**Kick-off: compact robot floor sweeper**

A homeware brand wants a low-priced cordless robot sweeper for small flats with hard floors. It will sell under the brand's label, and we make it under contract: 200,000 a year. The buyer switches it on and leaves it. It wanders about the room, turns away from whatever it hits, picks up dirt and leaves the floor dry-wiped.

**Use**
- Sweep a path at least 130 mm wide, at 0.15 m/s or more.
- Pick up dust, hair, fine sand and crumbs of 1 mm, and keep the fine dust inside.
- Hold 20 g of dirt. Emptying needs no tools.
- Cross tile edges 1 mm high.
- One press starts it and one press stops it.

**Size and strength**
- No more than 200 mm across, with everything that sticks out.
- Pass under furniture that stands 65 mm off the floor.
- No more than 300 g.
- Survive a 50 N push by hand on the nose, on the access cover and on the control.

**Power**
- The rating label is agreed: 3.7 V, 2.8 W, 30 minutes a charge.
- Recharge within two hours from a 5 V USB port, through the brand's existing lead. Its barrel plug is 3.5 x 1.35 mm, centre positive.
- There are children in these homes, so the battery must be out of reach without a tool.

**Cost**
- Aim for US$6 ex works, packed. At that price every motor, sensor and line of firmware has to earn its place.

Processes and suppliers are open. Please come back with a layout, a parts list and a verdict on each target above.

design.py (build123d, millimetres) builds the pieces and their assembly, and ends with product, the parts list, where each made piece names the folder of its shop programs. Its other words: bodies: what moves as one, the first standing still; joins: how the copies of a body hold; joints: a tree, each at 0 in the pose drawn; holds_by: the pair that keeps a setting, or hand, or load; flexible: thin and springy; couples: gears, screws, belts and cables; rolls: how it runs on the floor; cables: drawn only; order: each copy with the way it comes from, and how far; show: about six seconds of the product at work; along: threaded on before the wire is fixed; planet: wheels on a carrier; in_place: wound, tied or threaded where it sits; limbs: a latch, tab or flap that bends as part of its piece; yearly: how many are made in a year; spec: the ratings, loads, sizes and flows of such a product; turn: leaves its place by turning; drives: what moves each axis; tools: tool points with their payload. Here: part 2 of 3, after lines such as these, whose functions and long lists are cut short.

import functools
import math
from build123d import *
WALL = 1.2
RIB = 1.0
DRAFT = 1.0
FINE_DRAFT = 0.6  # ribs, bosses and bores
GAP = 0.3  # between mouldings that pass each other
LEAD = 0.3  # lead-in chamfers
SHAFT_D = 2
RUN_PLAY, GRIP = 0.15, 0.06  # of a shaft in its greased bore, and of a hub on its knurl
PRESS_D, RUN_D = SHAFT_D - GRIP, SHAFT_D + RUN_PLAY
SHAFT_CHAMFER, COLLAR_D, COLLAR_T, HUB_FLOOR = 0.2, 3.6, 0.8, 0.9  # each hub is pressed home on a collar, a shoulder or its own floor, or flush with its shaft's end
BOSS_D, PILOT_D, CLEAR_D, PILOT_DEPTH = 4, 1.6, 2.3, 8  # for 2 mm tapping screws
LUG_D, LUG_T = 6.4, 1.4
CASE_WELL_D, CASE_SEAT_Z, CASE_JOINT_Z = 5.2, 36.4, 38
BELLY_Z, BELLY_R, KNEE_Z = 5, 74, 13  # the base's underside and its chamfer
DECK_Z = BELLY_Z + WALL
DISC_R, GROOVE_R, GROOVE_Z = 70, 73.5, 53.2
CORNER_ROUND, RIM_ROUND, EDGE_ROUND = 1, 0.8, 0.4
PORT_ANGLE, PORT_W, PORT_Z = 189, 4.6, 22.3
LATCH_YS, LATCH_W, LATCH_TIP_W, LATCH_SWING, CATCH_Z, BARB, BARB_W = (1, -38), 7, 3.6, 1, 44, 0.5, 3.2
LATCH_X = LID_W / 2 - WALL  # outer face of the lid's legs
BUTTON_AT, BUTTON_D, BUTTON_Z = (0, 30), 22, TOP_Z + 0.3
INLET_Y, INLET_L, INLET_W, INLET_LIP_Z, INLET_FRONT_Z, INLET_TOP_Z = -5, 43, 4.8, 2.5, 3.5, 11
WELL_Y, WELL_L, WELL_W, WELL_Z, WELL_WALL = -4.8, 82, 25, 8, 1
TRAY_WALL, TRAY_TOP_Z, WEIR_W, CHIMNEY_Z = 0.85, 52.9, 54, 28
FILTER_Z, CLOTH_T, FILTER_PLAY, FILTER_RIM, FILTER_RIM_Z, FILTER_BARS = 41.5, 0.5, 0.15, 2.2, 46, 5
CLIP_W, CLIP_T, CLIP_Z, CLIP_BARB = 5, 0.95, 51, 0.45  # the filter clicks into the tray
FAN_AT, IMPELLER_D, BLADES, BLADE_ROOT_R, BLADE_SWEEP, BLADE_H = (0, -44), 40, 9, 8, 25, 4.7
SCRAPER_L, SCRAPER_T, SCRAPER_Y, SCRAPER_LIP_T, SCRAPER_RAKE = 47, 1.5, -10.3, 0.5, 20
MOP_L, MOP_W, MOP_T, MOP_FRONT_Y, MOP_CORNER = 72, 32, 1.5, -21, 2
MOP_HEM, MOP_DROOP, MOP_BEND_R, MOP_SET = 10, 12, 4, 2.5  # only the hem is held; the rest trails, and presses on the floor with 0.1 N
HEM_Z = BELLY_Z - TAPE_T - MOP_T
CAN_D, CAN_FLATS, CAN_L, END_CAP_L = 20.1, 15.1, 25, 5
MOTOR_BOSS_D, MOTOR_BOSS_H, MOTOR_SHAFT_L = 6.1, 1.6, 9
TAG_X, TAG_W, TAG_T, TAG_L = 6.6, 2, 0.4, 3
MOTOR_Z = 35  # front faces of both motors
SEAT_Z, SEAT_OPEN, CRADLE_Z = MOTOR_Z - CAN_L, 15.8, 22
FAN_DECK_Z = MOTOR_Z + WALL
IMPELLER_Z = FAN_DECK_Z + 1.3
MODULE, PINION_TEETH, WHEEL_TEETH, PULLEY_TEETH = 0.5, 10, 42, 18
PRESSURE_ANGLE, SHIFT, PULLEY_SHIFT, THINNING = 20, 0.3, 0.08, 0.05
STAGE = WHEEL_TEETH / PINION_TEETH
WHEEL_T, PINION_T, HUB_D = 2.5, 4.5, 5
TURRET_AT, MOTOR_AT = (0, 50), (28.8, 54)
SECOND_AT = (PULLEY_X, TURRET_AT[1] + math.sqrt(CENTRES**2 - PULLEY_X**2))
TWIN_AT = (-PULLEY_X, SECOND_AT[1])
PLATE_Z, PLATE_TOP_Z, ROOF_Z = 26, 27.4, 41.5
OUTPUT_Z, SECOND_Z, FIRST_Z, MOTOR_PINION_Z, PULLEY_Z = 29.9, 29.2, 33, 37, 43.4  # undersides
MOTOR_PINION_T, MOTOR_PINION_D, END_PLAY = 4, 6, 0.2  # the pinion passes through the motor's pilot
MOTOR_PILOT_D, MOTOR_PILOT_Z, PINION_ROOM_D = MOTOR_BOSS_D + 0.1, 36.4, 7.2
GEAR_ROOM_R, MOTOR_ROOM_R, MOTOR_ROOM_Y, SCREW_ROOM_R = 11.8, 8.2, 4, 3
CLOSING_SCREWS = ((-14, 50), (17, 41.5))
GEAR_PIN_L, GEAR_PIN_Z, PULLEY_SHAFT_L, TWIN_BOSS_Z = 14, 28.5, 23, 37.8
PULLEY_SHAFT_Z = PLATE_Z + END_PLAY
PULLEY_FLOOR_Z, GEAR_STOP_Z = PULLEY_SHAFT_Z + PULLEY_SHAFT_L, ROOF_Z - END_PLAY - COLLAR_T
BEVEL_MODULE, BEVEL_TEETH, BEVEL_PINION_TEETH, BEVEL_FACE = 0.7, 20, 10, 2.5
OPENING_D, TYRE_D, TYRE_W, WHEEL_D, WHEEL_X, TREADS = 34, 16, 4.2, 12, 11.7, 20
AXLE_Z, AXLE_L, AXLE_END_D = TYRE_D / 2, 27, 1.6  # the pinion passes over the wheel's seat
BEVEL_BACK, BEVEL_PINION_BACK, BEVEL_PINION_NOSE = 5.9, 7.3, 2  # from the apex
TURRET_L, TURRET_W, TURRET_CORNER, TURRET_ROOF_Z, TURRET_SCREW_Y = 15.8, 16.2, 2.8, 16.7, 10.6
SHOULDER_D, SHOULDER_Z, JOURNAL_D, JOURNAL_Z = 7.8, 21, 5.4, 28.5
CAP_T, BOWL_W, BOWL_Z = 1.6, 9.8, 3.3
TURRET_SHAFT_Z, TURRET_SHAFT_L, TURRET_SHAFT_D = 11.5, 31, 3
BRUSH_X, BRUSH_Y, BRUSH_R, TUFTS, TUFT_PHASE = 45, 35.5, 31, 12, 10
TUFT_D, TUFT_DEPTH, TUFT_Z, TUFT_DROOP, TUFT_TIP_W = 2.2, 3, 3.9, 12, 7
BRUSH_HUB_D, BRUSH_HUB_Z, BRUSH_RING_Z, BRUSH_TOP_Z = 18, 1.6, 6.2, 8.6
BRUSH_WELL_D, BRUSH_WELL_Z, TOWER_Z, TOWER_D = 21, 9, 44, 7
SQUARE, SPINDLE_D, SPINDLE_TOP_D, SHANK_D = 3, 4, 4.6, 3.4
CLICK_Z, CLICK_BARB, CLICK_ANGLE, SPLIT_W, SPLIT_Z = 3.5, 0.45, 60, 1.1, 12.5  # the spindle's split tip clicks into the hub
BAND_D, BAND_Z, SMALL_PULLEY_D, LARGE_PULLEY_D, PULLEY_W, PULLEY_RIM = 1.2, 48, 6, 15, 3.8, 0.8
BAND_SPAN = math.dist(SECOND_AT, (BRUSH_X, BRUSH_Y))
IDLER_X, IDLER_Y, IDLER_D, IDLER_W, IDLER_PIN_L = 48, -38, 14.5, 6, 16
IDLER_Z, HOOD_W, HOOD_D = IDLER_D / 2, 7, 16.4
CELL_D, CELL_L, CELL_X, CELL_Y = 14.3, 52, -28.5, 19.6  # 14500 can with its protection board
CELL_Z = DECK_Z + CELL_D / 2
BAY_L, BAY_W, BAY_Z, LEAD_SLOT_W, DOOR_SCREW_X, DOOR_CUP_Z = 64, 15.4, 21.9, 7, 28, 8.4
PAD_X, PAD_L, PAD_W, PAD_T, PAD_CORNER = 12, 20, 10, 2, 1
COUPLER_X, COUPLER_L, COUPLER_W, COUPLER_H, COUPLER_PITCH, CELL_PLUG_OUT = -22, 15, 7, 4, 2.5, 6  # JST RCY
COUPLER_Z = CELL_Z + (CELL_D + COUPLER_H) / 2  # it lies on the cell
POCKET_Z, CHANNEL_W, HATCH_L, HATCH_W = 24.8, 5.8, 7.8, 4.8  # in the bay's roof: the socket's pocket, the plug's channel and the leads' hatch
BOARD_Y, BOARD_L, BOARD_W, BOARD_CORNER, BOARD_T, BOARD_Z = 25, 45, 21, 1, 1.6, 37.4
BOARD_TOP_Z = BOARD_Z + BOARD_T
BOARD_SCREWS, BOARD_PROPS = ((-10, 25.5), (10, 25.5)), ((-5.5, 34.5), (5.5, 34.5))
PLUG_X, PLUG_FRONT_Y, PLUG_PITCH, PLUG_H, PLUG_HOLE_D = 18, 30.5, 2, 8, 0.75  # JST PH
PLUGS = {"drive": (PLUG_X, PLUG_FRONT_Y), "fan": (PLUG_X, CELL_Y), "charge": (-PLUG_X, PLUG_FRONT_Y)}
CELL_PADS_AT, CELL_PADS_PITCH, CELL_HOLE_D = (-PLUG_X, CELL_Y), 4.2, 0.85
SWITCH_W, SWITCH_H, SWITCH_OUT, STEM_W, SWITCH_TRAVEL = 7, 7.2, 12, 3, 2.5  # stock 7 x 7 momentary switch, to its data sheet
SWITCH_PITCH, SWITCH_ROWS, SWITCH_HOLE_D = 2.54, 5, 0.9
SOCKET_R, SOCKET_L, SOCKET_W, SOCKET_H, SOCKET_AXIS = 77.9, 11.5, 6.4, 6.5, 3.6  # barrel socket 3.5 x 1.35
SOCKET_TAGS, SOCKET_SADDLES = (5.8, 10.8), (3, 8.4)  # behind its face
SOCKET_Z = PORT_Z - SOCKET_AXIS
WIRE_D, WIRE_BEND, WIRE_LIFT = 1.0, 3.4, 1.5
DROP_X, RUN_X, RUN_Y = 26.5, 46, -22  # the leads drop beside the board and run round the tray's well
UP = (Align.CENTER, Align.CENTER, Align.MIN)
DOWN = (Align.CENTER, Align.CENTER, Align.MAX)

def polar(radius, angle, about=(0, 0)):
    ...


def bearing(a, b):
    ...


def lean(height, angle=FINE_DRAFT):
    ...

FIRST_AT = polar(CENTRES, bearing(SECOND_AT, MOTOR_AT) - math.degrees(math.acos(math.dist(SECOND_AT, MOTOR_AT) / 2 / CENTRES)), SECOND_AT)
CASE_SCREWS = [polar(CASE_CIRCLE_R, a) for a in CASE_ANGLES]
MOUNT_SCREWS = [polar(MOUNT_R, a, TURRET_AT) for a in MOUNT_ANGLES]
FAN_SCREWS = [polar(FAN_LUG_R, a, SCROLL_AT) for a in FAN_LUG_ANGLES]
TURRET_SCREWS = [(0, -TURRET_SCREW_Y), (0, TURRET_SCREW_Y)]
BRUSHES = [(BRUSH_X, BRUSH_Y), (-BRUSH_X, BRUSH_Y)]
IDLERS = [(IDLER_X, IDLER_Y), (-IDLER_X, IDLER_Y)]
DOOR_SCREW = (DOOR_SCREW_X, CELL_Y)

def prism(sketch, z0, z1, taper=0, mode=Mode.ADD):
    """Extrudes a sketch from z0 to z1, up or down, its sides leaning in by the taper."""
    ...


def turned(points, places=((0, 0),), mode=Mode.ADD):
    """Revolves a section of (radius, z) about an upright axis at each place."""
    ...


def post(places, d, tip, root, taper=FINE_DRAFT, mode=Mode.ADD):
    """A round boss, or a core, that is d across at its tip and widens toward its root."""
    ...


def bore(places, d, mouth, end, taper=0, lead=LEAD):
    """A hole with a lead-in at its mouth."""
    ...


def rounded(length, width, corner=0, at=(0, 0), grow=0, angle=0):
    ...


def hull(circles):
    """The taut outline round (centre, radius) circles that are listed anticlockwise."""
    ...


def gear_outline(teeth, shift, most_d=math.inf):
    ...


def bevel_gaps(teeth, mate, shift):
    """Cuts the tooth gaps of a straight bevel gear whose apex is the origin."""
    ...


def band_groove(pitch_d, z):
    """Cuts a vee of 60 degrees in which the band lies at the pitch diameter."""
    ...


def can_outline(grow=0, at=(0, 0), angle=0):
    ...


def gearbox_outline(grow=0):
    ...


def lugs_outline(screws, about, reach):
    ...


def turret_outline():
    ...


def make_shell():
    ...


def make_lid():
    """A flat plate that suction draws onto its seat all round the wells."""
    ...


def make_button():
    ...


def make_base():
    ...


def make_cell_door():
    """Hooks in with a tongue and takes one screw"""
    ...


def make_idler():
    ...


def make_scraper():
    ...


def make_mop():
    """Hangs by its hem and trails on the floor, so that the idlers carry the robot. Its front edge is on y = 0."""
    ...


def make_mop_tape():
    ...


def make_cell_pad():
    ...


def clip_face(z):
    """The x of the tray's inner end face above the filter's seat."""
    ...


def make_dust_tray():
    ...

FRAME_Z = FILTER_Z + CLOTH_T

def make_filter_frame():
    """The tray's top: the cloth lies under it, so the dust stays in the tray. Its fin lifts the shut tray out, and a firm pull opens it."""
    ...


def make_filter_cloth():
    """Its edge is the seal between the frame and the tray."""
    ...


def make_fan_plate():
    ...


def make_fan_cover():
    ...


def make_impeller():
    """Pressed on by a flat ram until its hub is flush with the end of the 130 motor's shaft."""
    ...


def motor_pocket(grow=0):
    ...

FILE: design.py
def make_gearbox_plate():
    with BuildPart() as plate:
        prism(gearbox_outline(WALL), PLATE_TOP_Z, PLATE_Z, DRAFT)
        prism(lugs_outline(MOUNT_SCREWS, TURRET_AT, LUG_D), PLATE_Z, PLATE_TOP_Z)
        post([TURRET_AT], OPENING_D + 2 * WALL, PLATE_Z, PLATE_TOP_Z, 0)
        pilot = OPENING_D / 2 - 0.1  # centres the unit in the base's collar
        turned([(pilot, PLATE_Z), (pilot, PLATE_Z - 0.8), (pilot - LEAD, PLATE_Z - WALL), (pilot - WALL, PLATE_Z - WALL), (pilot - WALL, PLATE_Z)], [TURRET_AT])
        add(motor_pocket(WALL))
        add(motor_pocket(), mode=Mode.SUBTRACT)
        prism(rounded(CAN_FLATS, SEAT_OPEN, at=MOTOR_AT), SEAT_Z, SEAT_Z - WALL, mode=Mode.SUBTRACT)  # for the tags
        post([TURRET_AT], SHOULDER_D + 0.6, SHOULDER_Z, PLATE_Z, DRAFT)
        post([TURRET_AT], SHOULDER_D, JOURNAL_Z, PLATE_TOP_Z, DRAFT)
        bore([TURRET_AT], JOURNAL_D + 0.2, SHOULDER_Z, JOURNAL_Z, FINE_DRAFT)
        post([SECOND_AT], HUB_D, SECOND_Z - END_PLAY, PLATE_TOP_Z)
        bore([SECOND_AT], RUN_D, SECOND_Z - END_PLAY, PLATE_Z)
        post([FIRST_AT], HUB_D - 0.4, FIRST_Z - END_PLAY, PLATE_TOP_Z)
        bore([FIRST_AT], PRESS_D, FIRST_Z - END_PLAY, GEAR_PIN_Z)
        post(CLOSING_SCREWS, BOSS_D, ROOF_Z, PLATE_TOP_Z)
        bore(CLOSING_SCREWS, PILOT_D, ROOF_Z, PLATE_TOP_Z, FINE_DRAFT)
        post(MOUNT_SCREWS, CLEAR_D, PLATE_Z, PLATE_TOP_Z, 0, Mode.SUBTRACT)
        post(BOARD_PROPS, 2.6, BOARD_Z, PLATE_TOP_Z)  # they back the board under the button
    return plate.part


def pinion_room():
    with BuildPart() as room:
        post([MOTOR_AT], PINION_ROOM_D, MOTOR_PILOT_Z, ROOF_Z + WALL, DRAFT)
    return room.part


def make_gearbox_cover():
    top = ROOF_Z + WALL
    with BuildPart() as cover:
        prism(gearbox_outline(WALL), PLATE_TOP_Z, top, FINE_DRAFT)
        fillet(cover.faces().sort_by(Axis.Z)[-1].edges(), RIM_ROUND)
        prism(gearbox_outline(), PLATE_TOP_Z, ROOF_Z, FINE_DRAFT, Mode.SUBTRACT)
        post(CLOSING_SCREWS, 2 * SCREW_ROOM_R + 1, ROOF_Z - 1, ROOF_Z, 0)
        bore(CLOSING_SCREWS, BOSS_D + 0.1, ROOF_Z - 1, ROOF_Z)  # sockets for the plate's posts
        post(CLOSING_SCREWS, CLEAR_D, ROOF_Z, top, 0, Mode.SUBTRACT)
        post([MOTOR_AT], PINION_ROOM_D + 2 * WALL, MOTOR_Z, ROOF_Z, DRAFT)  # holds the motor down and centres it by its boss
        post([FIRST_AT], MODULE * (WHEEL_TEETH + 3), ROOF_Z, MOTOR_Z, mode=Mode.SUBTRACT)  # open to the first gear
        bore([MOTOR_AT], MOTOR_PILOT_D, MOTOR_Z, MOTOR_PILOT_Z)
        add(pinion_room(), mode=Mode.SUBTRACT)
        post([SECOND_AT, TWIN_AT], HUB_D, PULLEY_Z - END_PLAY, top)
        first_top = FIRST_Z + PINION_T + WHEEL_T + 0.6 + END_PLAY
        post([FIRST_AT], HUB_D, top + RIB, top, DRAFT)  # shuts the gear pin in
        for at, mouth, end in ((TURRET_AT, ROOF_Z - 2, top), (FIRST_AT, first_top, top), (TWIN_AT, TWIN_BOSS_Z, PULLEY_Z)):
            post([at], HUB_D, mouth, ROOF_Z, DRAFT)
            bore([at], RUN_D, mouth, end)
        bore([SECOND_AT], RUN_D, ROOF_Z, PULLEY_Z)
    return cover.part


def spur_wheel(z):
    """A 42-tooth wheel, dished between hub and rim."""
    prism(gear_outline(WHEEL_TEETH, -SHIFT), z, z + WHEEL_T)
    rim = MODULE * WHEEL_TEETH / 2 - 2.2
    turned([(HUB_D / 2, z + WHEEL_T), (HUB_D / 2 + LEAD, z + WALL), (rim - LEAD, z + WALL), (rim, z + WHEEL_T)], mode=Mode.SUBTRACT)


def make_motor_pinion():
    floor = MOTOR_Z + MOTOR_SHAFT_L - MOTOR_PINION_Z
    with BuildPart() as pinion:
        prism(gear_outline(PINION_TEETH, SHIFT, MOTOR_PINION_D), 0, MOTOR_PINION_T)
        post([(0, 0)], PRESS_D + 2 * HUB_FLOOR, floor + HUB_FLOOR, MOTOR_PINION_T)
        bore([(0, 0)], PRESS_D, 0, floor)
    return pinion.part


def make_first_gear():
    top = PINION_T + WHEEL_T + 0.6
    with BuildPart() as gear:
        prism(gear_outline(PINION_TEETH, SHIFT), 0, PINION_T)
        spur_wheel(PINION_T)
        post([(0, 0)], HUB_D - 0.6, top, PINION_T)
        bore([(0, 0)], RUN_D, 0, top, lead=0.2)
    return gear.part


def make_second_gear():
    top = GEAR_STOP_Z - SECOND_Z
    with BuildPart() as gear:
        prism(gear_outline(PINION_TEETH, SHIFT), 0, PINION_T)
        spur_wheel(PINION_T)
        post([(0, 0)], 3.6, top, PINION_T + WHEEL_T)  # slim, to pass the first gear's rim
        bore([(0, 0)], PRESS_D, top, 0, lead=SHAFT_CHAMFER)
    return gear.part


def make_output_gear():
    foot = JOURNAL_Z + END_PLAY - OUTPUT_Z
    with BuildPart() as gear:
        spur_wheel(0)
        post([(0, 0)], SHOULDER_D - 1, foot, 0, DRAFT)
        bore([(0, 0)], PRESS_D, foot, WHEEL_T, lead=SHAFT_CHAMFER)
    return gear.part


def make_geared_pulley():
    groove, floor = BAND_Z - PULLEY_Z, PULLEY_FLOOR_Z - PULLEY_Z
    with BuildPart() as pulley:
        prism(gear_outline(PULLEY_TEETH, PULLEY_SHIFT), 0, WHEEL_T)
        post([(0, 0)], SMALL_PULLEY_D + 2 * PULLEY_RIM, floor + HUB_FLOOR, WHEEL_T, 0)
        band_groove(SMALL_PULLEY_D, groove)
        bore([(0, 0)], PRESS_D, 0, floor)
    return pulley.part


def shaft_section(d, length, *steps):
    """(radius, z) from one chamfered end of diameter d, over the steps, to the other."""
    r = d / 2
    return [(0, 0), (r - SHAFT_CHAMFER, 0), (r, SHAFT_CHAMFER), *steps, (r, length - SHAFT_CHAMFER), (r - SHAFT_CHAMFER, length), (0, length)]


def collar(d, z0, z1):
    return [(SHAFT_D / 2, z0), (d / 2, z0), (d / 2, z1), (SHAFT_D / 2, z1)]


AXLE_SEAT = (AXLE_L - TURRET_L) / 2 - WALL  # each end, outside the turret
AXLE_STOP = AXLE_L / 2 - BEVEL_PINION_NOSE
TURRET_SHAFT_SECTION = shaft_section(SHAFT_D, TURRET_SHAFT_L, *collar(TURRET_SHAFT_D, TURRET_ROOF_Z - END_PLAY - TURRET_SHAFT_Z, JOURNAL_Z + END_PLAY - TURRET_SHAFT_Z))
PULLEY_SHAFT_SECTION = shaft_section(SHAFT_D, PULLEY_SHAFT_L, *collar(COLLAR_D, GEAR_STOP_Z - PULLEY_SHAFT_Z, GEAR_STOP_Z + COLLAR_T - PULLEY_SHAFT_Z))
AXLE_SECTION = shaft_section(AXLE_END_D, AXLE_L, (AXLE_END_D / 2, AXLE_SEAT - LEAD), (SHAFT_D / 2, AXLE_SEAT), *collar(COLLAR_D, AXLE_STOP, AXLE_STOP + COLLAR_T),
                             (SHAFT_D / 2, AXLE_L - AXLE_SEAT), (AXLE_END_D / 2, AXLE_L - AXLE_SEAT + LEAD))
PULLEY_PIN_SECTION = [(0, -COLLAR_T), *collar(COLLAR_D, -COLLAR_T, 0)[1:], *shaft_section(SHAFT_D, PULLEY_FLOOR_Z - TWIN_BOSS_Z + END_PLAY)[3:]]


def revolved(section):
    with BuildPart() as shaft:
        turned(section)
    return shaft.part


def make_turret_shaft():
    return revolved(TURRET_SHAFT_SECTION)


def make_pulley_shaft():
    return revolved(PULLEY_SHAFT_SECTION)


def make_drive_axle():
    return revolved(AXLE_SECTION)


def make_pulley_pin():
    return revolved(PULLEY_PIN_SECTION)


# Turret

def axle_bore():
    with BuildPart() as hole:
        with Locations((0, 0, AXLE_Z)):
            Cylinder(RUN_D / 2, AXLE_L, rotation=(0, 90, 0))
    return hole.part


def make_turret():
    with BuildPart() as turret:
        prism(rounded(TURRET_L, TURRET_W, TURRET_CORNER, grow=WALL), AXLE_Z, TURRET_ROOF_Z + WALL, DRAFT)
        fillet(turret.faces().sort_by(Axis.Z)[-1].edges(), RIM_ROUND)
        prism(turret_outline(), AXLE_Z, AXLE_Z + PILOT_DEPTH - 0.5, DRAFT)
        prism(rounded(TURRET_L, TURRET_W, TURRET_CORNER), AXLE_Z, TURRET_ROOF_Z, DRAFT, Mode.SUBTRACT)
        post([(0, 0)], SHOULDER_D, SHOULDER_Z, TURRET_ROOF_Z, DRAFT)  # carries the robot's nose
        top, tip = JOURNAL_Z - END_PLAY, JOURNAL_D / 2 - lean(JOURNAL_Z - SHOULDER_Z)
        turned([(0, SHOULDER_Z), (JOURNAL_D / 2, SHOULDER_Z), (tip, top - LEAD), (tip - LEAD, top), (0, top)])
        bore([(0, 0)], TURRET_SHAFT_D + RUN_PLAY, TURRET_ROOF_Z, top)
        bore(TURRET_SCREWS, PILOT_D, AXLE_Z, AXLE_Z + PILOT_DEPTH - 2)
        add(axle_bore(), mode=Mode.SUBTRACT)
    return turret.part


def make_turret_cap():
    with BuildPart() as cap:
        prism(turret_outline(), AXLE_Z, AXLE_Z - CAP_T, DRAFT)
        prism(rounded(TURRET_L, BOWL_W, 0.4, grow=WALL), AXLE_Z, BOWL_Z - WALL, DRAFT)
        fillet(cap.faces().sort_by(Axis.Z)[0].edges(), RIM_ROUND)
        prism(rounded(TURRET_L, BOWL_W, 0.4), AXLE_Z, BOWL_Z, DRAFT, Mode.SUBTRACT)  # bowl round the pinion
        for side in (-1, 1):  # tongues that centre it in the turret
            prism(rounded(TURRET_L - 2 * TURRET_CORNER, WALL, at=(0, side * (TURRET_W - WALL - 0.2) / 2)), AXLE_Z, AXLE_Z + WALL, 5)
        post(TURRET_SCREWS, CLEAR_D, AXLE_Z, AXLE_Z - CAP_T, 0, Mode.SUBTRACT)
        add(axle_bore(), mode=Mode.SUBTRACT)
    return cap.part


def make_bevel_wheel():
    top = TURRET_ROOF_Z - END_PLAY - AXLE_Z
    rim, face_cone = BEVEL_MODULE * BEVEL_TEETH / 2 + 0.2, 23
    inner, floor = rim - BEVEL_FACE, 3.4
    with BuildPart() as wheel:
        turned([(0, floor), (inner - 0.5, floor), (inner, lean(inner, face_cone)), (rim, lean(rim, face_cone)), (rim, BEVEL_BACK), (HUB_D / 2 + 0.1, BEVEL_BACK), (HUB_D / 2, top), (0, top)])
        bevel_gaps(BEVEL_TEETH, BEVEL_PINION_TEETH, -SHIFT)
        bore([(0, 0)], PRESS_D, top, floor, lead=SHAFT_CHAMFER)
    return wheel.part


def make_bevel_pinion():
    front, face_cone, rim = BEVEL_PINION_BACK - BEVEL_FACE, 32, 4.2
    back = TURRET_L / 2 - END_PLAY
    with BuildPart() as pinion:
        turned([(0, front), (lean(front, face_cone), front), (rim, lean(rim, 90 - face_cone)), (rim, BEVEL_PINION_BACK), (0, BEVEL_PINION_BACK)])
        bevel_gaps(BEVEL_PINION_TEETH, BEVEL_TEETH, SHIFT)
        post([(0, 0)], COLLAR_D, BEVEL_PINION_NOSE, front, DRAFT)
        post([(0, 0)], HUB_D, back, BEVEL_PINION_BACK, DRAFT)
        bore([(0, 0)], PRESS_D, BEVEL_PINION_NOSE, back, lead=SHAFT_CHAMFER)
    return pinion.part


def tyre_bead(grow=0):
    r = WHEEL_D / 2
    return [(r - 0.5, -0.8), (r + grow, -0.8), (r + 0.4 + grow, -0.4), (r + 0.4 + grow, 0.4), (r + grow, 0.8), (r - 0.5, 0.8)]


def make_wheel():
    half, floor = TYRE_W / 2, AXLE_L / 2 - WHEEL_X
    with BuildPart() as wheel:
        Cylinder(WHEEL_D / 2, TYRE_W)
        turned(tyre_bead())  # keeps the tyre on
        for side in (-1, 1):
            turned([(2.2, side * half), (2.3, side * WALL / 2), (WHEEL_D / 2 - WALL, side * WALL / 2), (WHEEL_D / 2 - RIB, side * half)], mode=Mode.SUBTRACT)
        post([(0, 0)], 4.4, -half - LEAD, -half, 0)  # runs against the turret
        post([(0, 0)], 4.4, floor + HUB_FLOOR, half, 0)
        bore([(0, 0)], AXLE_END_D - GRIP, -half - LEAD, floor)
    return wheel.part


def make_tyre():
    with BuildPart() as tyre:
        Cylinder(TYRE_D / 2, TYRE_W)
        fillet(tyre.edges().filter_by(GeomType.CIRCLE), RIM_ROUND)
        Cylinder(WHEEL_D / 2 - 0.13, TYRE_W, mode=Mode.SUBTRACT)  # stretched onto the wheel
        turned(tyre_bead(), mode=Mode.SUBTRACT)
        with PolarLocations(TYRE_D / 2, TREADS, 180 / TREADS):
            Box(0.7, 0.8, TYRE_W, mode=Mode.SUBTRACT)
    return tyre.part


# Side brushes

def pulley_pockets():
    with BuildPart() as pockets:
        with BuildSketch(mode=Mode.PRIVATE) as outline:
            Circle(LARGE_PULLEY_D / 2 - 1.9)
            Circle(HUB_D / 2, mode=Mode.SUBTRACT)
            with PolarLocations(0, 2, 45, 180):
                Rectangle(LARGE_PULLEY_D, RIB, mode=Mode.SUBTRACT)
        prism(outline.sketch, BAND_Z + PULLEY_W / 2, BAND_Z - 0.6, DRAFT)
        post([(0, 0)], 2.2, TOWER_Z - 4, BAND_Z + PULLEY_W / 2, DRAFT)
    return pockets.part


def make_brush_spindle():
    """Pulley, two journals and the square for the brush in one moulding"""
    low, high, shank, rim = SPINDLE_D / 2, SPINDLE_TOP_D / 2, SHANK_D / 2, LARGE_PULLEY_D / 2 + PULLEY_RIM
    tip, collar, under, top = BRUSH_HUB_Z + 0.4, TOWER_Z + 0.1, BAND_Z - PULLEY_W / 2, BAND_Z + PULLEY_W / 2
    with BuildPart() as spindle:
        turned([(0, tip), (low - 0.6, tip), (low, tip + 0.9), (low, BRUSH_WELL_Z + 4), (shank, BRUSH_WELL_Z + 5), (shank, TOWER_Z - 4), (high, TOWER_Z - 3), (high, collar),
                (high + 0.9, collar), (high + 0.9, under - 0.3), (rim, under), (rim, top), (0, top)])
        with Locations((0, 0, BRUSH_TOP_Z)), GridLocations(SQUARE + 2, 0, 2, 1):
            Box(2, SPINDLE_D, BRUSH_TOP_Z, align=DOWN, mode=Mode.SUBTRACT)
        with BuildSketch(Plane.YZ):
            flat, crest = SQUARE / 2, SQUARE / 2 + CLICK_BARB
            Polygon((flat, BRUSH_TOP_Z), (flat, CLICK_Z), (crest, CLICK_Z - lean(CLICK_BARB, 90 - CLICK_ANGLE)), (crest, 0), (SPINDLE_D, 0), (SPINDLE_D, BRUSH_TOP_Z), align=None)
            mirror(about=Plane.YZ)
            SlotOverall(2 * SPLIT_Z, SPLIT_W, rotation=90)
        extrude(amount=SPINDLE_D, both=True, mode=Mode.SUBTRACT)
        band_groove(LARGE_PULLEY_D, BAND_Z)
        add(pulley_pockets(), mode=Mode.SUBTRACT)
    return spindle.part


def tuft_places():
    """The mouth of each tuft's hole, z pointing out along the bristles."""
    return [Rot(0, 0, 360 * k / TUFTS) * Pos(BRUSH_HUB_D / 2, 0, TUFT_Z) * Rot(0, 90 + TUFT_DROOP, 0) for k in range(TUFTS)]


def brush_hub_blank():
    r, boss, moat = BRUSH_HUB_D / 2, 3.2, 4.6
    with BuildPart() as hub:
        turned([(0, BRUSH_HUB_Z), (r - 0.6, BRUSH_HUB_Z), (r - 0.1, BRUSH_HUB_Z + 0.5), (r, BRUSH_RING_Z), (moat + 0.1, BRUSH_RING_Z), (moat, BRUSH_HUB_Z + WALL),
                (boss + 0.1, BRUSH_HUB_Z + WALL), (boss, BRUSH_TOP_Z), (0, BRUSH_TOP_Z)])
        prism(rounded(SQUARE, SQUARE, grow=0.08), BRUSH_HUB_Z, BRUSH_TOP_Z, mode=Mode.SUBTRACT)
        prism(rounded(SQUARE, SQUARE, grow=0.08 + LEAD / 2), BRUSH_TOP_Z, BRUSH_TOP_Z - LEAD, 35, Mode.SUBTRACT)
        post([(0, 0)], SPINDLE_D + 0.6, CLICK_Z, BRUSH_HUB_Z, DRAFT, Mode.SUBTRACT)  # ledge for the barbs
    return hub.part


def make_brush_hub():
    with BuildPart() as hub:
        add(brush_hub_blank())
        with Locations(*tuft_places()):
            Cylinder(TUFT_D / 2, 2 * TUFT_DEPTH, mode=Mode.SUBTRACT)
    return hub.part


def make_tuft():
    strands = 9
    root, tip = TUFT_D / (strands + 2), TUFT_TIP_W / (strands + 1)
    end = Vector(BRUSH_R - BRUSH_HUB_D / 2, 1.83 * tip - TUFT_Z).rotate(Axis.Z, TUFT_DROOP)
    with BuildPart() as tuft:
        with Locations((0, 0, -TUFT_DEPTH)):
            Cylinder(TUFT_D / 2 + 0.05, TUFT_DEPTH + 0.5, align=UP)
        for k in range(strands):
            row, across = (-1) ** k * 0.88, k - strands // 2
            ends = [Wire.make_circle(0.96 * pitch, Plane((row * pitch - up, across * pitch, z))) for pitch, up, z in ((root, 0, 0.5), (tip, end.Y, end.X))]
            add(Solid.make_loft(ends, ruled=True))
    return tuft.part


def make_band():
    with BuildPart() as band:
        path = hull([((0, 0), SMALL_PULLEY_D / 2), ((BAND_SPAN, 0), LARGE_PULLEY_D / 2)])
        with BuildSketch(Plane(path @ 0, z_dir=path % 0)):
            Circle(BAND_D / 2)
        sweep(path=path)
    return band.part


# Board and bought parts

def make_board():
    with BuildPart() as board:
        with BuildSketch():
            RectangleRounded(BOARD_L, BOARD_W, BOARD_CORNER)
            with Locations((0, -BOARD_Y)):
                with Locations(*BOARD_SCREWS):
                    Circle(1.1, mode=Mode.SUBTRACT)
                with Locations(BUTTON_AT), GridLocations(SWITCH_PITCH, SWITCH_ROWS, 3, 2):
                    Circle(SWITCH_HOLE_D / 2, mode=Mode.SUBTRACT)
                with Locations(*PLUGS.values()), GridLocations(0, PLUG_PITCH, 1, 2):
                    Circle(PLUG_HOLE_D / 2, mode=Mode.SUBTRACT)
                with Locations(CELL_PADS_AT), GridLocations(0, CELL_PADS_PITCH, 1, 2):
                    Circle(CELL_HOLE_D / 2, mode=Mode.SUBTRACT)
        extrude(amount=BOARD_T)
    return board.part


def make_motor():
    with BuildPart() as motor:
        prism(can_outline(), 0, END_CAP_L - CAN_L)
        fillet(motor.faces().sort_by(Axis.Z)[-1].edges(), 0.9)
        prism(can_outline(-0.5), END_CAP_L - CAN_L, -CAN_L)
        Cylinder(MOTOR_BOSS_D / 2, MOTOR_BOSS_H, align=UP)
        Cylinder(SHAFT_D / 2 + 0.02, 2 * MOTOR_BOSS_H + 2, mode=Mode.SUBTRACT)
        with Locations((0, 0, -CAN_L)):
            Cylinder(MOTOR_BOSS_D / 2, TAG_L / 2, align=DOWN)
            with GridLocations(2 * TAG_X, 0, 2, 1):
                Box(TAG_T, TAG_W, TAG_L, align=DOWN)
    return motor.part


def make_motor_shaft():
    with BuildPart() as shaft:
        with Locations((0, 0, MOTOR_SHAFT_L)):
            Cylinder(SHAFT_D / 2, MOTOR_SHAFT_L + MOTOR_BOSS_H + 0.9, align=DOWN)
        chamfer(shaft.edges().sort_by(Axis.Z)[-1], 0.2)
    return shaft.part


def make_capacitor():
    """A ceramic disc, its leads bent to lie on the motor's tags."""
    reach, lead = 5.3, 0.5
    with BuildPart() as capacitor:
        with Locations((0, reach)):
            Cylinder(2, 1.8)
            fillet(capacitor.edges().filter_by(GeomType.CIRCLE), 0.7)
            Box(2 * TAG_X - TAG_T, lead, lead)
            with GridLocations(2 * TAG_X - TAG_T - lead, 0, 2, 1):
                Box(lead, reach + TAG_W / 2, lead, align=(Align.CENTER, Align.MAX, Align.CENTER))
    return capacitor.part


def make_cell():
    with BuildPart() as cell:
        Cylinder(CELL_D / 2, CELL_L, align=UP)
        fillet(cell.edges().filter_by(GeomType.CIRCLE), RIM_ROUND)
    return cell.part


def make_switch():
    with BuildPart() as body:
        Box(SWITCH_W, SWITCH_W, SWITCH_H, align=UP)
        chamfer(body.faces().sort_by(Axis.Z)[-1].edges(), LEAD)
        with Locations((0, 0, SWITCH_H)):
            Box(STEM_W + 0.2, STEM_W + 0.2, 3, mode=Mode.SUBTRACT)
        with Locations((0, 0, SWITCH_H - 0.7)):  # room for the stem's foot
            Box(STEM_W + 1.2, STEM_W + 1.2, SWITCH_TRAVEL + 1.1, align=DOWN, mode=Mode.SUBTRACT)
        with GridLocations(SWITCH_PITCH, SWITCH_ROWS, 3, 2):
            Box(0.6, 0.3, 3.5, align=DOWN)
    return body.part


def make_switch_stem():
    with BuildPart() as stem:
        with Locations((0, 0, SWITCH_H - 1.75)):
            Box(STEM_W + 1, STEM_W + 1, 1, align=UP)
            Box(STEM_W, STEM_W, SWITCH_OUT - SWITCH_H + 1.75, align=UP)
        chamfer(stem.faces().sort_by(Axis.Z)[-1].edges(), LEAD)
    return stem.part


def make_header():
    with BuildPart() as header:
        Box(4.5, 5.9, 6, align=UP)
        with Locations((0, 0, 1.5)):
            Box(3.5, 4.9, 4.5, align=UP, mode=Mode.SUBTRACT)
        with Locations((2, 0, 2)):
            Box(1, 1.2, 4, align=UP, mode=Mode.SUBTRACT)  # keyway
        with GridLocations(0, PLUG_PITCH, 1, 2):
            Box(0.5, 0.5, 3.4, align=DOWN)
    return header.part


def make_plug():
    with BuildPart() as plug:
        with Locations((0, 0, 1.5)):
            Box(3.45, 4.85, PLUG_H - 1.5, align=UP)
        with Locations((0, 0, PLUG_H)):
            Box(4.5, 5.8, 1, align=DOWN)
        with Locations((1.9, 0, PLUG_H)):
            Box(0.6, 1, 5.5, align=DOWN)  # key
    return plug.part


def make_cell_socket():
    """Its mouth is on x = 0, and the plug enters toward +x."""
    along = (Align.MIN, Align.CENTER, Align.CENTER)
    with BuildPart() as socket:
        Box(COUPLER_L, COUPLER_W, COUPLER_H, align=along)
        Box(COUPLER_L / 2, COUPLER_W - 1.6, COUPLER_H - 1.4, align=along, mode=Mode.SUBTRACT)
        with Locations((0, COUPLER_PITCH / 2, COUPLER_H / 2)):
            Box(COUPLER_L / 2, 1.2, COUPLER_H / 2, align=along, mode=Mode.SUBTRACT)  # keyway
    return socket.part


def make_cell_plug():
    along = (Align.MAX, Align.CENTER, Align.CENTER)
    with BuildPart() as plug:
        with Locations((COUPLER_L / 2, 0)):
            Box(COUPLER_L / 2 + CELL_PLUG_OUT, COUPLER_W - 1.65, COUPLER_H - 1.45, align=along)
            with Locations((0, COUPLER_PITCH / 2, COUPLER_H / 2 - 0.7)):
                Box(COUPLER_L / 2, 1, 1, align=along)  # key
    return plug.part


def make_socket():
    """Its face is on x = 0, and the plug enters toward -x."""
    with BuildPart() as socket:
        Box(2.5, SOCKET_W, SOCKET_H, align=(Align.MAX, Align.CENTER, Align.MIN))
        Box(SOCKET_L, SOCKET_W, SOCKET_AXIS, align=(Align.MAX, Align.CENTER, Align.MIN))
        with Locations(Location((0, 0, SOCKET_AXIS), (0, 90, 0))):
            Cylinder(2.6, SOCKET_L, align=DOWN)
            Cylinder(PORT_W / 2 - 0.1, WALL + GAP, align=UP)  # its nose stands in the port
            Cylinder(1.85, 16, mode=Mode.SUBTRACT)
            with Locations((0, 0, -0.5)):
                Cylinder(0.65, 8, align=DOWN)
        with Locations(*[(-back, 0) for back in SOCKET_TAGS]):
            Box(0.3, 1.6, TAG_L, align=DOWN)
    return socket.part

def tapping_screw(d, length):
    head_r, head_h = 0.95 * d, 0.83 * d
    with BuildPart() as screw:
        turned([(0, -length), (0.1 * d, -length), (d / 2, 0.8 * d - length), (d / 2, 0), (head_r, 0), (head_r, 0.58 * head_h), (0.68 * head_r, head_h), (0, head_h)])
        with Locations((0, 0, head_h)), PolarLocations(0, 2, 0, 180):
            Box(1.1 * d, 0.25 * d, 0.5 * d, align=DOWN, mode=Mode.SUBTRACT)
    return screw.part


def make_case_screw():
    return tapping_screw(2.3, 8)


def make_screw():
    return tapping_screw(2, 6)


def make_fan_screw():
    return tapping_screw(2, 8)


def make_gear_pin():
    return revolved(shaft_section(SHAFT_D, GEAR_PIN_L))


def make_idler_pin():
    return revolved(shaft_section(SHAFT_D, IDLER_PIN_L))


def meshed(turn, at, teeth, mate_at, mate_teeth):
    """The turn that puts a gear's gaps on its mate's teeth."""
    way = bearing(at, mate_at)
    return way + 180 + 180 / mate_teeth - (turn - way) * teeth / mate_teeth


FIRST_TURN = meshed(0, MOTOR_AT, PINION_TEETH, FIRST_AT, WHEEL_TEETH)
SECOND_TURN = meshed(FIRST_TURN, FIRST_AT, PINION_TEETH, SECOND_AT, WHEEL_TEETH)
OUTPUT_TURN = meshed(SECOND_TURN, SECOND_AT, PINION_TEETH, TURRET_AT, WHEEL_TEETH)
TWIN_TURN = meshed(0, SECOND_AT, PULLEY_TEETH, TWIN_AT, PULLEY_TEETH)
BRUSH_TURNS = (TUFT_PHASE, 180 - TUFT_PHASE)

if __name__ == "__main__":
    motor, motor_shaft, capacitor, pulley, band = make_motor(), make_motor_shaft(), make_capacitor(), make_geared_pulley(), make_band()
    wheel, tyre, idler, idler_pin = make_wheel(), make_tyre(), make_idler(), make_idler_pin()
    spindle, brush_hub, tuft, header, plug = make_brush_spindle(), make_brush_hub(), make_tuft(), make_header(), make_plug()
    case_screw, screw, fan_screw = make_case_screw(), make_screw(), make_fan_screw()
    drive_motor, fan_motor = Location((*MOTOR_AT, MOTOR_Z), 90), Location((*FAN_AT, MOTOR_Z), 180)
    on_tags, upside_down, apex = Pos(0, 0, -CAN_L - TAG_L / 2), Rot(180, 0, 0), Pos(*TURRET_AT, AXLE_Z)
    wheels = [apex * Rot(0, side * 90, 0) * Pos(0, 0, WHEEL_X) for side in (1, -1)]
    brushes = [Location(at, turn) for at, turn in zip(BRUSHES, BRUSH_TURNS)]
    headers = [Pos(*at, BOARD_TOP_Z) for at in PLUGS.values()]
    assembly = Compound(children=[
        Pos() * make_base(),  # Base-1
        Pos() * make_shell(),  # Shell-1
        Pos() * make_lid(),  # Lid-1
        Pos(*BUTTON_AT) * make_button(),  # Button-1
        *[Pos(*at, CASE_SEAT_Z) * upside_down * case_screw for at in CASE_SCREWS],  # Case screw
        Pos() * make_dust_tray(),  # Dust tray-1
        Pos() * make_filter_frame(),  # Filter frame-1
        Pos(0, 0, FILTER_Z) * make_filter_cloth(),  # Filter cloth-1
        Pos() * make_gearbox_plate(),  # Gearbox plate-1
        Pos() * make_gearbox_cover(),  # Gearbox cover-1
        *[place * motor for place in (drive_motor, fan_motor)],  # Motor
        *[place * motor_shaft for place in (drive_motor, fan_motor)],  # Motor shaft
        *[place * on_tags * capacitor for place in (drive_motor, fan_motor)],  # Capacitor
        Pos(*MOTOR_AT, MOTOR_PINION_Z) * make_motor_pinion(),  # Motor pinion-1
        Pos(*FIRST_AT, GEAR_PIN_Z) * make_gear_pin(),  # Gear pin-1
        Location((*FIRST_AT, FIRST_Z), FIRST_TURN) * make_first_gear(),  # First gear-1
        Location((*SECOND_AT, SECOND_Z), SECOND_TURN) * make_second_gear(),  # Second gear-1
        Pos(*SECOND_AT, PULLEY_SHAFT_Z) * make_pulley_shaft(),  # Pulley shaft-1
        Location((*TURRET_AT, OUTPUT_Z), OUTPUT_TURN) * make_output_gear(),  # Output gear-1
        Pos(*TURRET_AT, TURRET_SHAFT_Z) * make_turret_shaft(),  # Turret shaft-1
        Pos(*SECOND_AT, PULLEY_Z) * pulley,  # Geared pulley-1
        Location((*TWIN_AT, PULLEY_Z), TWIN_TURN) * pulley,  # Geared pulley-2
        Pos(*TWIN_AT, TWIN_BOSS_Z - END_PLAY) * make_pulley_pin(),  # Pulley pin-1
        Pos(*TURRET_AT) * make_turret(),  # Turret-1
        Pos(*TURRET_AT) * make_turret_cap(),  # Turret cap-1
        apex * make_bevel_wheel(),  # Bevel wheel-1
        apex * Rot(0, -90, 0) * Rot(0, 0, 180 / BEVEL_PINION_TEETH) * make_bevel_pinion(),  # Bevel pinion-1
        apex * Rot(0, 90, 0) * Pos(0, 0, -AXLE_L / 2) * make_drive_axle(),  # Drive axle-1
        *[place * wheel for place in wheels],  # Wheel
        *[place * tyre for place in wheels],  # Tyre
        *[Location((*at, BAND_Z), bearing(at, brush)) * band for at, brush in zip((SECOND_AT, TWIN_AT), BRUSHES)],  # Band
        *[place * spindle for place in brushes],  # Brush spindle
        *[place * brush_hub for place in brushes],  # Brush hub
        *[place * hole * tuft for place in brushes for hole in tuft_places()],  # Tuft
        *[Pos(*at, IDLER_Z) * Rot(0, 90, 0) * idler for at in IDLERS],  # Idler
        *[Pos(*at, IDLER_Z) * Rot(0, 90, 0) * Pos(0, 0, -IDLER_PIN_L / 2) * idler_pin for at in IDLERS],  # Idler pin
        Pos() * make_fan_plate(),  # Fan plate-1
        Pos() * make_fan_cover(),  # Fan cover-1
        Pos(*FAN_AT, IMPELLER_Z) * make_impeller(),  # Impeller-1
        *[Pos(*at, FAN_DECK_Z + LUG_T) * fan_screw for at in FAN_SCREWS],  # Fan screw
        Pos(0, BOARD_Y, BOARD_Z) * make_board(),  # Board-1
        Pos(*BUTTON_AT, BOARD_TOP_Z) * make_switch(),  # Switch-1
        Pos(*BUTTON_AT, BOARD_TOP_Z) * make_switch_stem(),  # Switch stem-1
        *[place * header for place in headers],  # Header
        *[place * plug for place in headers],  # Plug
        Location((*polar(SOCKET_R, PORT_ANGLE), SOCKET_Z), PORT_ANGLE) * make_socket(),  # Charge socket-1
        Pos(CELL_X, CELL_Y, CELL_Z) * Rot(0, 90, 0) * make_cell(),  # Cell-1
        Pos(COUPLER_X, CELL_Y, COUPLER_Z) * make_cell_socket(),  # Cell socket-1
        Pos(COUPLER_X, CELL_Y, COUPLER_Z) * make_cell_plug(),  # Cell plug-1
        Pos(PAD_X, CELL_Y, BAY_Z - PAD_T) * make_cell_pad(),  # Cell pad-1
        Pos(0, CELL_Y) * make_cell_door(),  # Cell door-1
        Pos(0, SCRAPER_Y) * make_scraper(),  # Scraper-1
        Pos(0, MOP_FRONT_Y - MOP_HEM / 2, HEM_Z + MOP_T) * make_mop_tape(),  # Mop tape-1
        Pos(0, MOP_FRONT_Y) * make_mop(),  # Mop-1
        *[Pos(*TURRET_AT) * Pos(*at, AXLE_Z - CAP_T) * upside_down * screw for at in TURRET_SCREWS],  # Screw
        *[Pos(*at, ROOF_Z + WALL) * screw for at in CLOSING_SCREWS],  # Screw
        *[Pos(*at, PLATE_TOP_Z) * screw for at in MOUNT_SCREWS],  # Screw
        *[Pos(*at, BOARD_TOP_Z) * screw for at in BOARD_SCREWS],  # Screw
        Pos(*DOOR_SCREW, DOOR_CUP_Z - WALL) * upside_down * screw,  # Screw
    ])


def copies(name, first, last):
    return [f"{name}-{k}" for k in range(first, last + 1)]


def moulded(folder, material, finish):
    return {"folder": folder, "material": material, "finish": finish}


def hinge(name, at, axis=(0, 0, 1), on="frame"):
    return {"name": name, "type": "hinge", "on": on, "moves": name, "at": list(at), "axis": list(axis)}


def lift(name, at, travel, on="frame", **more):
    return {"name": name, "type": "slide", "on": on, "moves": name, "at": list(at), "axis": [0, 0, 1], "range": [0, travel], **more}


def put(what, way=(0, 0, 1), travel=60):
    return {"put": [what] if isinstance(what, str) else what, "from": list(way), "travel": travel}


def first(what):
    return {"put": [what]}


def wire(finish, *corners):
    """A lead along straight runs, each corner rounded to the least bend."""
    points = [Vector(c) for c in corners]
    ways = [(b - a).normalized() for a, b in zip(points, points[1:])]
    through = [(points[0], ways[0])]
    for corner, before, after in zip(points[1:], ways, ways[1:]):
        back = lean(WIRE_BEND, before.get_angle(after) / 2)
        through += [(corner - before * back, before), (corner + after * back, after)]
    through.append((points[-1], ways[-1]))
    return {"d": WIRE_D, "finish": finish, "through": [["frame", list(at), list(way)] for at, way in through]}


def from_plug(name, pin, out_x):
    """Up out of a plug, and over the board's edge."""
    x, y = PLUGS[name]
    y, top = y + pin * PLUG_PITCH / 2, BOARD_TOP_Z + PLUG_H
    return (x, y, top), (x, y, top + WIRE_BEND + 0.5), (out_x, y, top + WIRE_BEND + 0.5)


def drive_lead(finish, pin, *to_tag):
    x, y = DROP_X - pin * WIRE_D / 2, PLUG_FRONT_Y + pin * PLUG_PITCH / 2
    return wire(finish, *from_plug("drive", pin, x), *[(*at, DECK_Z + WIRE_LIFT) for at in ((x, y), *to_tag)])


def fan_lead(finish, pin):
    off, low, over_bay, past_bay = pin * WIRE_D / 2, DECK_Z + WIRE_LIFT, BAY_Z + WALL + WIRE_LIFT, BAY_L / 2 + 6
    y = CELL_Y + off
    return wire(finish, *from_plug("fan", pin, DROP_X), (DROP_X, y, over_bay), (past_bay, y, over_bay), (past_bay, y, low), (RUN_X + off, y, low),
                (RUN_X + off, RUN_Y - off, low), (pin * TAG_X, RUN_Y - off, low), (pin * TAG_X, FAN_AT[1] + TAG_W / 2, low))


def charge_lead(finish, pin, back):
    off, low, high, tag_z = pin * WIRE_D / 2, DECK_Z + WIRE_LIFT, POCKET_Z + WALL + WIRE_LIFT, SOCKET_Z - 2
    drop, run, behind_bay = -DROP_X - off, -RUN_X - off, CELL_Y - BAY_W / 2 + off
    tag = polar(0.8, PORT_ANGLE + 90, polar(SOCKET_R - back, PORT_ANGLE))
    turn = polar(10 - pin, PORT_ANGLE + 90, tag)
    return wire(finish, *from_plug("charge", pin, drop), (drop, PLUG_FRONT_Y + pin * PLUG_PITCH / 2, high), (drop, behind_bay, high), (run, behind_bay, high),
                (run, behind_bay, low), (run, turn[1], low), (*turn, tag_z), (*tag, tag_z))


def cell_leads(finish, pin):
    """From the cell to its plug, and from the socket to the board in a loop with 40 mm of slack."""
    y, pad_y, past_bay = CELL_Y + pin * COUPLER_PITCH / 2, CELL_Y + pin * CELL_PADS_PITCH / 2, -BAY_L / 2 - 4
    end, pad_x, under_board = COUPLER_X + COUPLER_L, CELL_PADS_AT[0], BOARD_Z - WIRE_BEND - 0.2
    rise = end + WIRE_BEND + 0.1
    return [wire(finish, (CELL_X, y, CELL_Z), (past_bay, y, CELL_Z), (past_bay, y, COUPLER_Z), (COUPLER_X - CELL_PLUG_OUT, y, COUPLER_Z)),
            wire(finish, (end, y, COUPLER_Z), (rise, y, COUPLER_Z), (rise, y, COUPLER_Z + 7.8), (PLUG_X, y, BAY_Z + 4), (PLUG_X, y, under_board),
                 (pad_x, pad_y, under_board), (pad_x, pad_y, BOARD_Z))]


def leads():
    red, black, (x, y) = "red plastic", "black plastic", MOTOR_AT
    return [
        drive_lead(red, 1, (DROP_X - WIRE_D / 2, y - 13), (x, y - 9.5), (x, y - TAG_X - TAG_T / 2)),
        drive_lead(black, -1, (DROP_X + WIRE_D / 2, y - 14), (x + 3, y - 9), (x + 3, y + 1), (x + 0.7, y + TAG_X - TAG_T / 2)),
        fan_lead(red, -1), fan_lead(black, 1),
        charge_lead(red, 1, SOCKET_TAGS[1]), charge_lead(black, -1, SOCKET_TAGS[0]),
        *cell_leads(red, 1), *cell_leads(black, -1),
    ]


# The motor idles at 11,000 rpm and gives 0.7 mN m at best efficiency, 3.7 at stall (1.4 A). The gearing asks 0.47 of it, the impeller 0.57.
MOTOR_RATED, MOTOR_STALL, MOTOR_RPM, FAN_RPM, MESH_EFFICIENCY = 0.0007, 0.0037, 9600, 9300, 0.85
STEP_UP = BEVEL_TEETH / BEVEL_PINION_TEETH


def geared_drive(joint, ratio, meshes):
    gain = ratio * MESH_EFFICIENCY**meshes
    return {"joint": joint, "by": ["Motor-1", "Motor shaft-1"], "rated": MOTOR_RATED * gain, "peak": MOTOR_STALL * gain, "speed": 6 * MOTOR_RPM / ratio}


MOTOR_NAME = "small brushed DC motor 130, 3.7 V, 11000 rpm, knurled shaft"
SWITCH_NAME = "PCB momentary push switch 7 x 7, non-locking"
CONNECTOR_NAME = "JST PH connector, 2 poles, 2 A, header and keyed plug"
COUPLER_NAME = "JST RCY wire-to-wire connector, 2 poles, 3 A, socket and keyed plug"
WHITE, BLACK, NATURAL, POM, STEEL = "white plastic", "#262626 plastic", "#ece8dc plastic", "acetal (POM)", "cold-heading steel C10C"
BELOW, LEFT, RIGHT = (0, 0, -1), (-1, 0, 0), (1, 0, 0)
TUFT_WAYS = [(Rot(0, 0, turn) * hole).z_axis.direction for turn in BRUSH_TURNS for hole in tuft_places()]
LATCH_BEND = 3.5
LATCHES = [{"name": f"{end} {name} latch", "of": "Lid-1", "at": [side * (LATCH_X - RIB / 2), y, GROOVE_Z], "axis": [0, side, 0], "range": [0, LATCH_BEND],
            "box": [[side * LATCH_X - 2, y - LATCH_W, CATCH_Z - 3], [side * LATCH_X + 2, y + LATCH_W, GROOVE_Z - 0.1]]}
           for end, y in zip(("front", "rear"), LATCH_YS) for name, side in (("left", -1), ("right", 1))]
CLIP_BEND = 4
CLIPS = [{"name": f"{name} filter clip", "of": "Filter frame-1", "at": [side * (clip_face(FRAME_Z) - FILTER_PLAY - CLIP_T / 2), WELL_Y, FRAME_Z + WALL], "axis": [0, -side, 0], "range": [0, CLIP_BEND],
          "box": [[side * WELL_L / 2 - 2, WELL_Y - CLIP_W / 2 - GAP, FRAME_Z + WALL + 0.1], [side * WELL_L / 2 + 2, WELL_Y + CLIP_W / 2 + GAP, TRAY_TOP_Z]]}
         for name, side in (("left", -1), ("right", 1))]
TRAILERS = [  # both ride up over what lies on the floor
    {"name": "mop tail", "of": "Mop-1", "at": [0, MOP_FRONT_Y - MOP_HEM, HEM_Z + MOP_T / 2], "axis": list(LEFT), "range": [0, 8], "box": [[-MOP_L, -MOP_W - 1, -1], [MOP_L, -MOP_HEM, BELLY_Z]]},
    {"name": "scraper lip", "of": "Scraper-1", "at": [0, SCRAPER_Y - SCRAPER_T / 2, INLET_LIP_Z - SCRAPER_LIP_T / 2], "axis": list(LEFT), "range": [0, 18],
     "box": [[-SCRAPER_L, -10, 0], [SCRAPER_L, -SCRAPER_T / 2 - 0.05, INLET_LIP_Z]]},
]

product = {
    "name": "Compact robot floor sweeper",
    "yearly": 200000,
    "pieces": {
        "Base": moulded("base", "ABS", BLACK),
        "Shell": moulded("shell", "ABS", WHITE),
        "Lid": moulded("lid", "ABS", WHITE),
        "Button": moulded("button", "ABS", WHITE),
        "Dust tray": moulded("dust_tray", "PP", "grey plastic"),
        "Filter frame": moulded("filter_frame", "ABS", BLACK),
        "Filter cloth": {"folder": "filter_cloth", "material": "felt", "finish": "white felt"},
        "Gearbox plate": moulded("gearbox_plate", "PA6", BLACK),
        "Gearbox cover": moulded("gearbox_cover", "PA6", BLACK),
        "Motor pinion": moulded("motor_pinion", POM, WHITE),
        "First gear": moulded("first_gear", "PA6", NATURAL),
        "Second gear": moulded("second_gear", POM, WHITE),
        "Output gear": moulded("output_gear", "PA6", NATURAL),
        "Geared pulley": moulded("geared_pulley", POM, WHITE),
        "Bevel wheel": moulded("bevel_wheel", POM, WHITE),
        "Bevel pinion": moulded("bevel_pinion", "PA6", NATURAL),
        "Turret": moulded("turret", POM, BLACK),
        "Turret cap": moulded("turret_cap", POM, BLACK),
        "Wheel": moulded("wheel", "PP", BLACK),
        "Tyre": moulded("tyre", "TPE", "black rubber"),
        "Idler": moulded("idler", "PP", BLACK),
        "Brush spindle": moulded("brush_spindle", POM, WHITE),
        "Brush hub": moulded("brush_hub", "PP", BLACK),
        "Fan plate": moulded("fan_plate", "ABS", BLACK),
        "Fan cover": moulded("fan_cover", "ABS", BLACK),
        "Impeller": moulded("impeller", "PP", WHITE),
        "Cell door": moulded("cell_door", "ABS", BLACK),
        "Turret shaft": {"folder": "turret_shaft", "material": STEEL, "finish": "nickel"},
        "Pulley shaft": {"folder": "pulley_shaft", "material": STEEL, "finish": "nickel"},
        "Drive axle": {"folder": "drive_axle", "material": STEEL, "finish": "nickel"},
        "Pulley pin": {"folder": "pulley_pin", "material": STEEL, "finish": "nickel"},
        "Scraper": {"folder": "scraper", "material": "rubber", "finish": "grey rubber"},
        "Cell pad": {"folder": "cell_pad", "material": "foam", "finish": "black foam"},
        "Mop": {"folder": "mop", "material": "felt", "finish": "#a8c8f0 felt"},  # microfibre with a soft pile
        "Board": {"folder": "board", "material": "FR4", "finish": "green"},
        "Motor": {"bought": MOTOR_NAME, "material": "steel", "finish": "zinc steel", "grams": 16.6},
        "Motor shaft": {"bought": MOTOR_NAME, "material": "steel", "finish": "steel", "grams": 0.27},
        "Capacitor": {"bought": "ceramic disc capacitor 100 nF 50 V", "material": "ceramic", "finish": "#c8702a plastic", "grams": 0.1},
        "Cell": {"bought": "lithium-ion cell 14500, 3.7 V 500 mAh, 5 C, with leads and a protection board that carries its own thermistor", "material": "steel", "finish": "blue plastic", "grams": 15},
        "Switch": {"bought": SWITCH_NAME, "material": "pa66", "finish": "black plastic", "grams": 0.62},
        "Switch stem": {"bought": SWITCH_NAME, "material": "pom", "finish": WHITE, "grams": 0.08},
        "Header": {"bought": CONNECTOR_NAME, "material": "pa66", "finish": NATURAL, "grams": 0.1},
        "Plug": {"bought": CONNECTOR_NAME, "material": "pa66", "finish": WHITE, "grams": 0.1},
        "Cell socket": {"bought": COUPLER_NAME, "material": "pa66", "finish": "red plastic", "grams": 0.35},
        "Cell plug": {"bought": COUPLER_NAME, "material": "pa66", "finish": "red plastic", "grams": 0.2},
        "Charge socket": {"bought": "DC barrel socket 3.5 x 1.35, 12 V 1 A, solder tags", "material": "pbt", "finish": "black plastic", "grams": 0.57},
        "Band": {"bought": "round rubber drive belt 1.2 mm, endless, 120 long", "material": "rubber", "finish": "#d8d8d0 rubber", "grams": 0.17, "flexible": True},
        "Tuft": {"bought": "tuft of nylon filament 0.15 mm, 2.3 x 25", "material": "nylon", "finish": "black plastic", "grams": 0.06, "flexible": True},
        "Mop tape": {"bought": "self-adhesive hook and loop tape, low profile, 64 x 8", "material": "nylon fabric", "finish": "white fabric", "grams": 0.25},
        "Gear pin": {"bought": "ISO2338 2x14"},
        "Idler pin": {"bought": "ISO2338 2x16"},
        "Case screw": {"bought": "TAPPING 2.3x8"},
        "Screw": {"bought": "TAPPING 2x6"},
        "Fan screw": {"bought": "TAPPING 2x8"},
    },
    "bodies": {
        "frame": ["Base-1"],
        "turret": ["Turret-1", "Turret cap-1", "Screw-1", "Screw-2"],
        "drive axle": ["Drive axle-1", "Bevel pinion-1", "Wheel-1", "Wheel-2", "Tyre-1", "Tyre-2"],
        "turret shaft": ["Turret shaft-1", "Bevel wheel-1", "Output gear-1"],
        "pulley shaft": ["Pulley shaft-1", "Second gear-1", "Geared pulley-1"],
        "first gear": ["First gear-1"],
        "drive rotor": ["Motor shaft-1", "Motor pinion-1"],
        "twin pulley": ["Pulley pin-1", "Geared pulley-2"],
        "right brush": ["Brush spindle-1", "Brush hub-1", *copies("Tuft", 1, TUFTS)],
        "left brush": ["Brush spindle-2", "Brush hub-2", *copies("Tuft", TUFTS + 1, 2 * TUFTS)],
        "impeller": ["Motor shaft-2", "Impeller-1"],
        "right idler": ["Idler-1"],
        "left idler": ["Idler-2"],
        "button": ["Switch stem-1", "Button-1"],
        "lid": ["Lid-1"],
        "tray": ["Dust tray-1"],
        "filter": ["Filter frame-1", "Filter cloth-1"],
    },
    "joins": [
        *[[part, "Drive axle-1", "press"] for part in ("Bevel pinion-1", "Wheel-1", "Wheel-2")],
        *[[part, "Turret shaft-1", "press"] for part in ("Bevel wheel-1", "Output gear-1")],
        *[[part, "Pulley shaft-1", "press"] for part in ("Second gear-1", "Geared pulley-1")],
        ["Geared pulley-2", "Pulley pin-1", "press"],
        ["Motor pinion-1", "Motor shaft-1", "press"],
        ["Impeller-1", "Motor shaft-2", "press"],
        ["Gear pin-1", "Gearbox plate-1", "press"],
        ["Button-1", "Switch stem-1", "press"],
        ["Scraper-1", "Base-1", "press"],
        ["Lid-1", "Shell-1", "snap"],
        ["Filter frame-1", "Dust tray-1", "snap"],
        *[[f"Tyre-{k}", f"Wheel-{k}", "press"] for k in (1, 2)],
        *[[f"Brush hub-{k}", f"Brush spindle-{k}", "snap"] for k in (1, 2)],
        *[[f"Tuft-{k + 1}", f"Brush hub-{k // TUFTS + 1}", "press"] for k in range(2 * TUFTS)],  # each is anchored with a wire staple
        *[[f"Idler pin-{k}", "Base-1", "snap"] for k in (1, 2)],
        *[[f"Capacitor-{k}", f"Motor-{k}", "solder"] for k in (1, 2)],
        *[[part, "Board-1", "solder"] for part in ("Switch-1", *copies("Header", 1, 3))],
        ["Filter cloth-1", "Filter frame-1", "glue"],
        ["Cell pad-1", "Base-1", "glue"],
        ["Mop tape-1", "Base-1", "glue"],
        ["Mop-1", "Mop tape-1", "sew"],  # sewn to the loop half only, which peels off the hooks
    ],
    "joints": [
        hinge("turret shaft", (*TURRET_AT, ROOF_Z)),
        # The turret is free: the tyres' grip keeps it straight up to a drag of 0.39 N, and beyond that the bevel pair swings it round. The tyres spin at 0.87 N.
        hinge("turret", (*TURRET_AT, SHOULDER_Z), on="turret shaft"),  # its journal runs in the gearbox plate as well
        hinge("drive axle", (*TURRET_AT, AXLE_Z), LEFT, "turret"),
        hinge("pulley shaft", (*SECOND_AT, ROOF_Z)),
        hinge("first gear", (*FIRST_AT, FIRST_Z + PINION_T)),
        hinge("drive rotor", (*MOTOR_AT, MOTOR_Z)),
        hinge("twin pulley", (*TWIN_AT, ROOF_Z)),
        hinge("right brush", (*BRUSHES[0], BRUSH_WELL_Z + 1)),
        hinge("left brush", (*BRUSHES[1], BRUSH_WELL_Z + 1)),
        hinge("impeller", (*FAN_AT, MOTOR_Z), BELOW),
        hinge("right idler", (*IDLERS[0], IDLER_Z), LEFT),
        hinge("left idler", (*IDLERS[1], IDLER_Z), LEFT),
        {"name": "button", "type": "slide", "on": "frame", "moves": "button", "at": [*BUTTON_AT, BOARD_TOP_Z + SWITCH_OUT], "axis": list(BELOW), "range": [0, SWITCH_TRAVEL], "holds_by": ["Switch-1", "Switch stem-1"]},
        lift("lid", (0, WELL_Y, GROOVE_Z), 70, comes_out=True, holds_by="hand",
             after={latch["name"]: LATCH_BEND for latch in LATCHES}),  # nobody presses the latches: a thumbnail lifts the rear edge with 5 N, and their ramps bend them
        lift("tray", (0, WELL_Y, WELL_Z), 50, comes_out=True, holds_by="hand", after={"lid": 70}),  # let go, it drops back into its well
        lift("filter", (0, WELL_Y, FILTER_Z), 30, on="tray", comes_out=True, holds_by="hand",
             after={"lid": 70, **{clip["name"]: CLIP_BEND for clip in CLIPS}}),  # the clips carry the full tray's 0.3 N, and their ramps let go at 8 N
    ],
    "limbs": LATCHES + CLIPS + TRAILERS,
    "couples": [
        {"follows": "drive axle", "drive": "turret", "ratio": STEP_UP, "between": ["Bevel pinion-1", "Bevel wheel-1"], "planet": True},
        {"follows": "pulley shaft", "drive": "turret shaft", "ratio": -STAGE, "between": ["Second gear-1", "Output gear-1"]},
        {"follows": "first gear", "drive": "pulley shaft", "ratio": -STAGE, "between": ["First gear-1", "Second gear-1"]},
        {"follows": "drive rotor", "drive": "first gear", "ratio": -STAGE, "between": ["Motor pinion-1", "First gear-1"]},
        {"follows": "twin pulley", "drive": "pulley shaft", "ratio": -1, "between": ["Geared pulley-2", "Geared pulley-1"]},
        {"follows": "right brush", "drive": "pulley shaft", "between": ["Geared pulley-1", "Brush spindle-1"], "belt": "Band-1"},
        {"follows": "left brush", "drive": "twin pulley", "between": ["Geared pulley-2", "Brush spindle-2"], "belt": "Band-2"},
    ],
    "drives": [
        geared_drive("turret shaft", STAGE**3, 3),  # the brushes take a quarter of this motor's torque
        {"joint": "impeller", "by": ["Motor-2", "Motor shaft-2"], "rated": MOTOR_RATED, "peak": MOTOR_STALL, "speed": 6 * FAN_RPM},
    ],
    "rolls": {"along": [0, 1, 0], "wheels": [["drive axle", "Tyre-1"], ["right idler", "Idler-1"], ["left idler", "Idler-2"]], "driven_by": "drive axle"},
    "tools": [{"on": "Dust tray-1", "at": [0, WELL_Y, CHIMNEY_Z], "payload_kg": 0.02}],
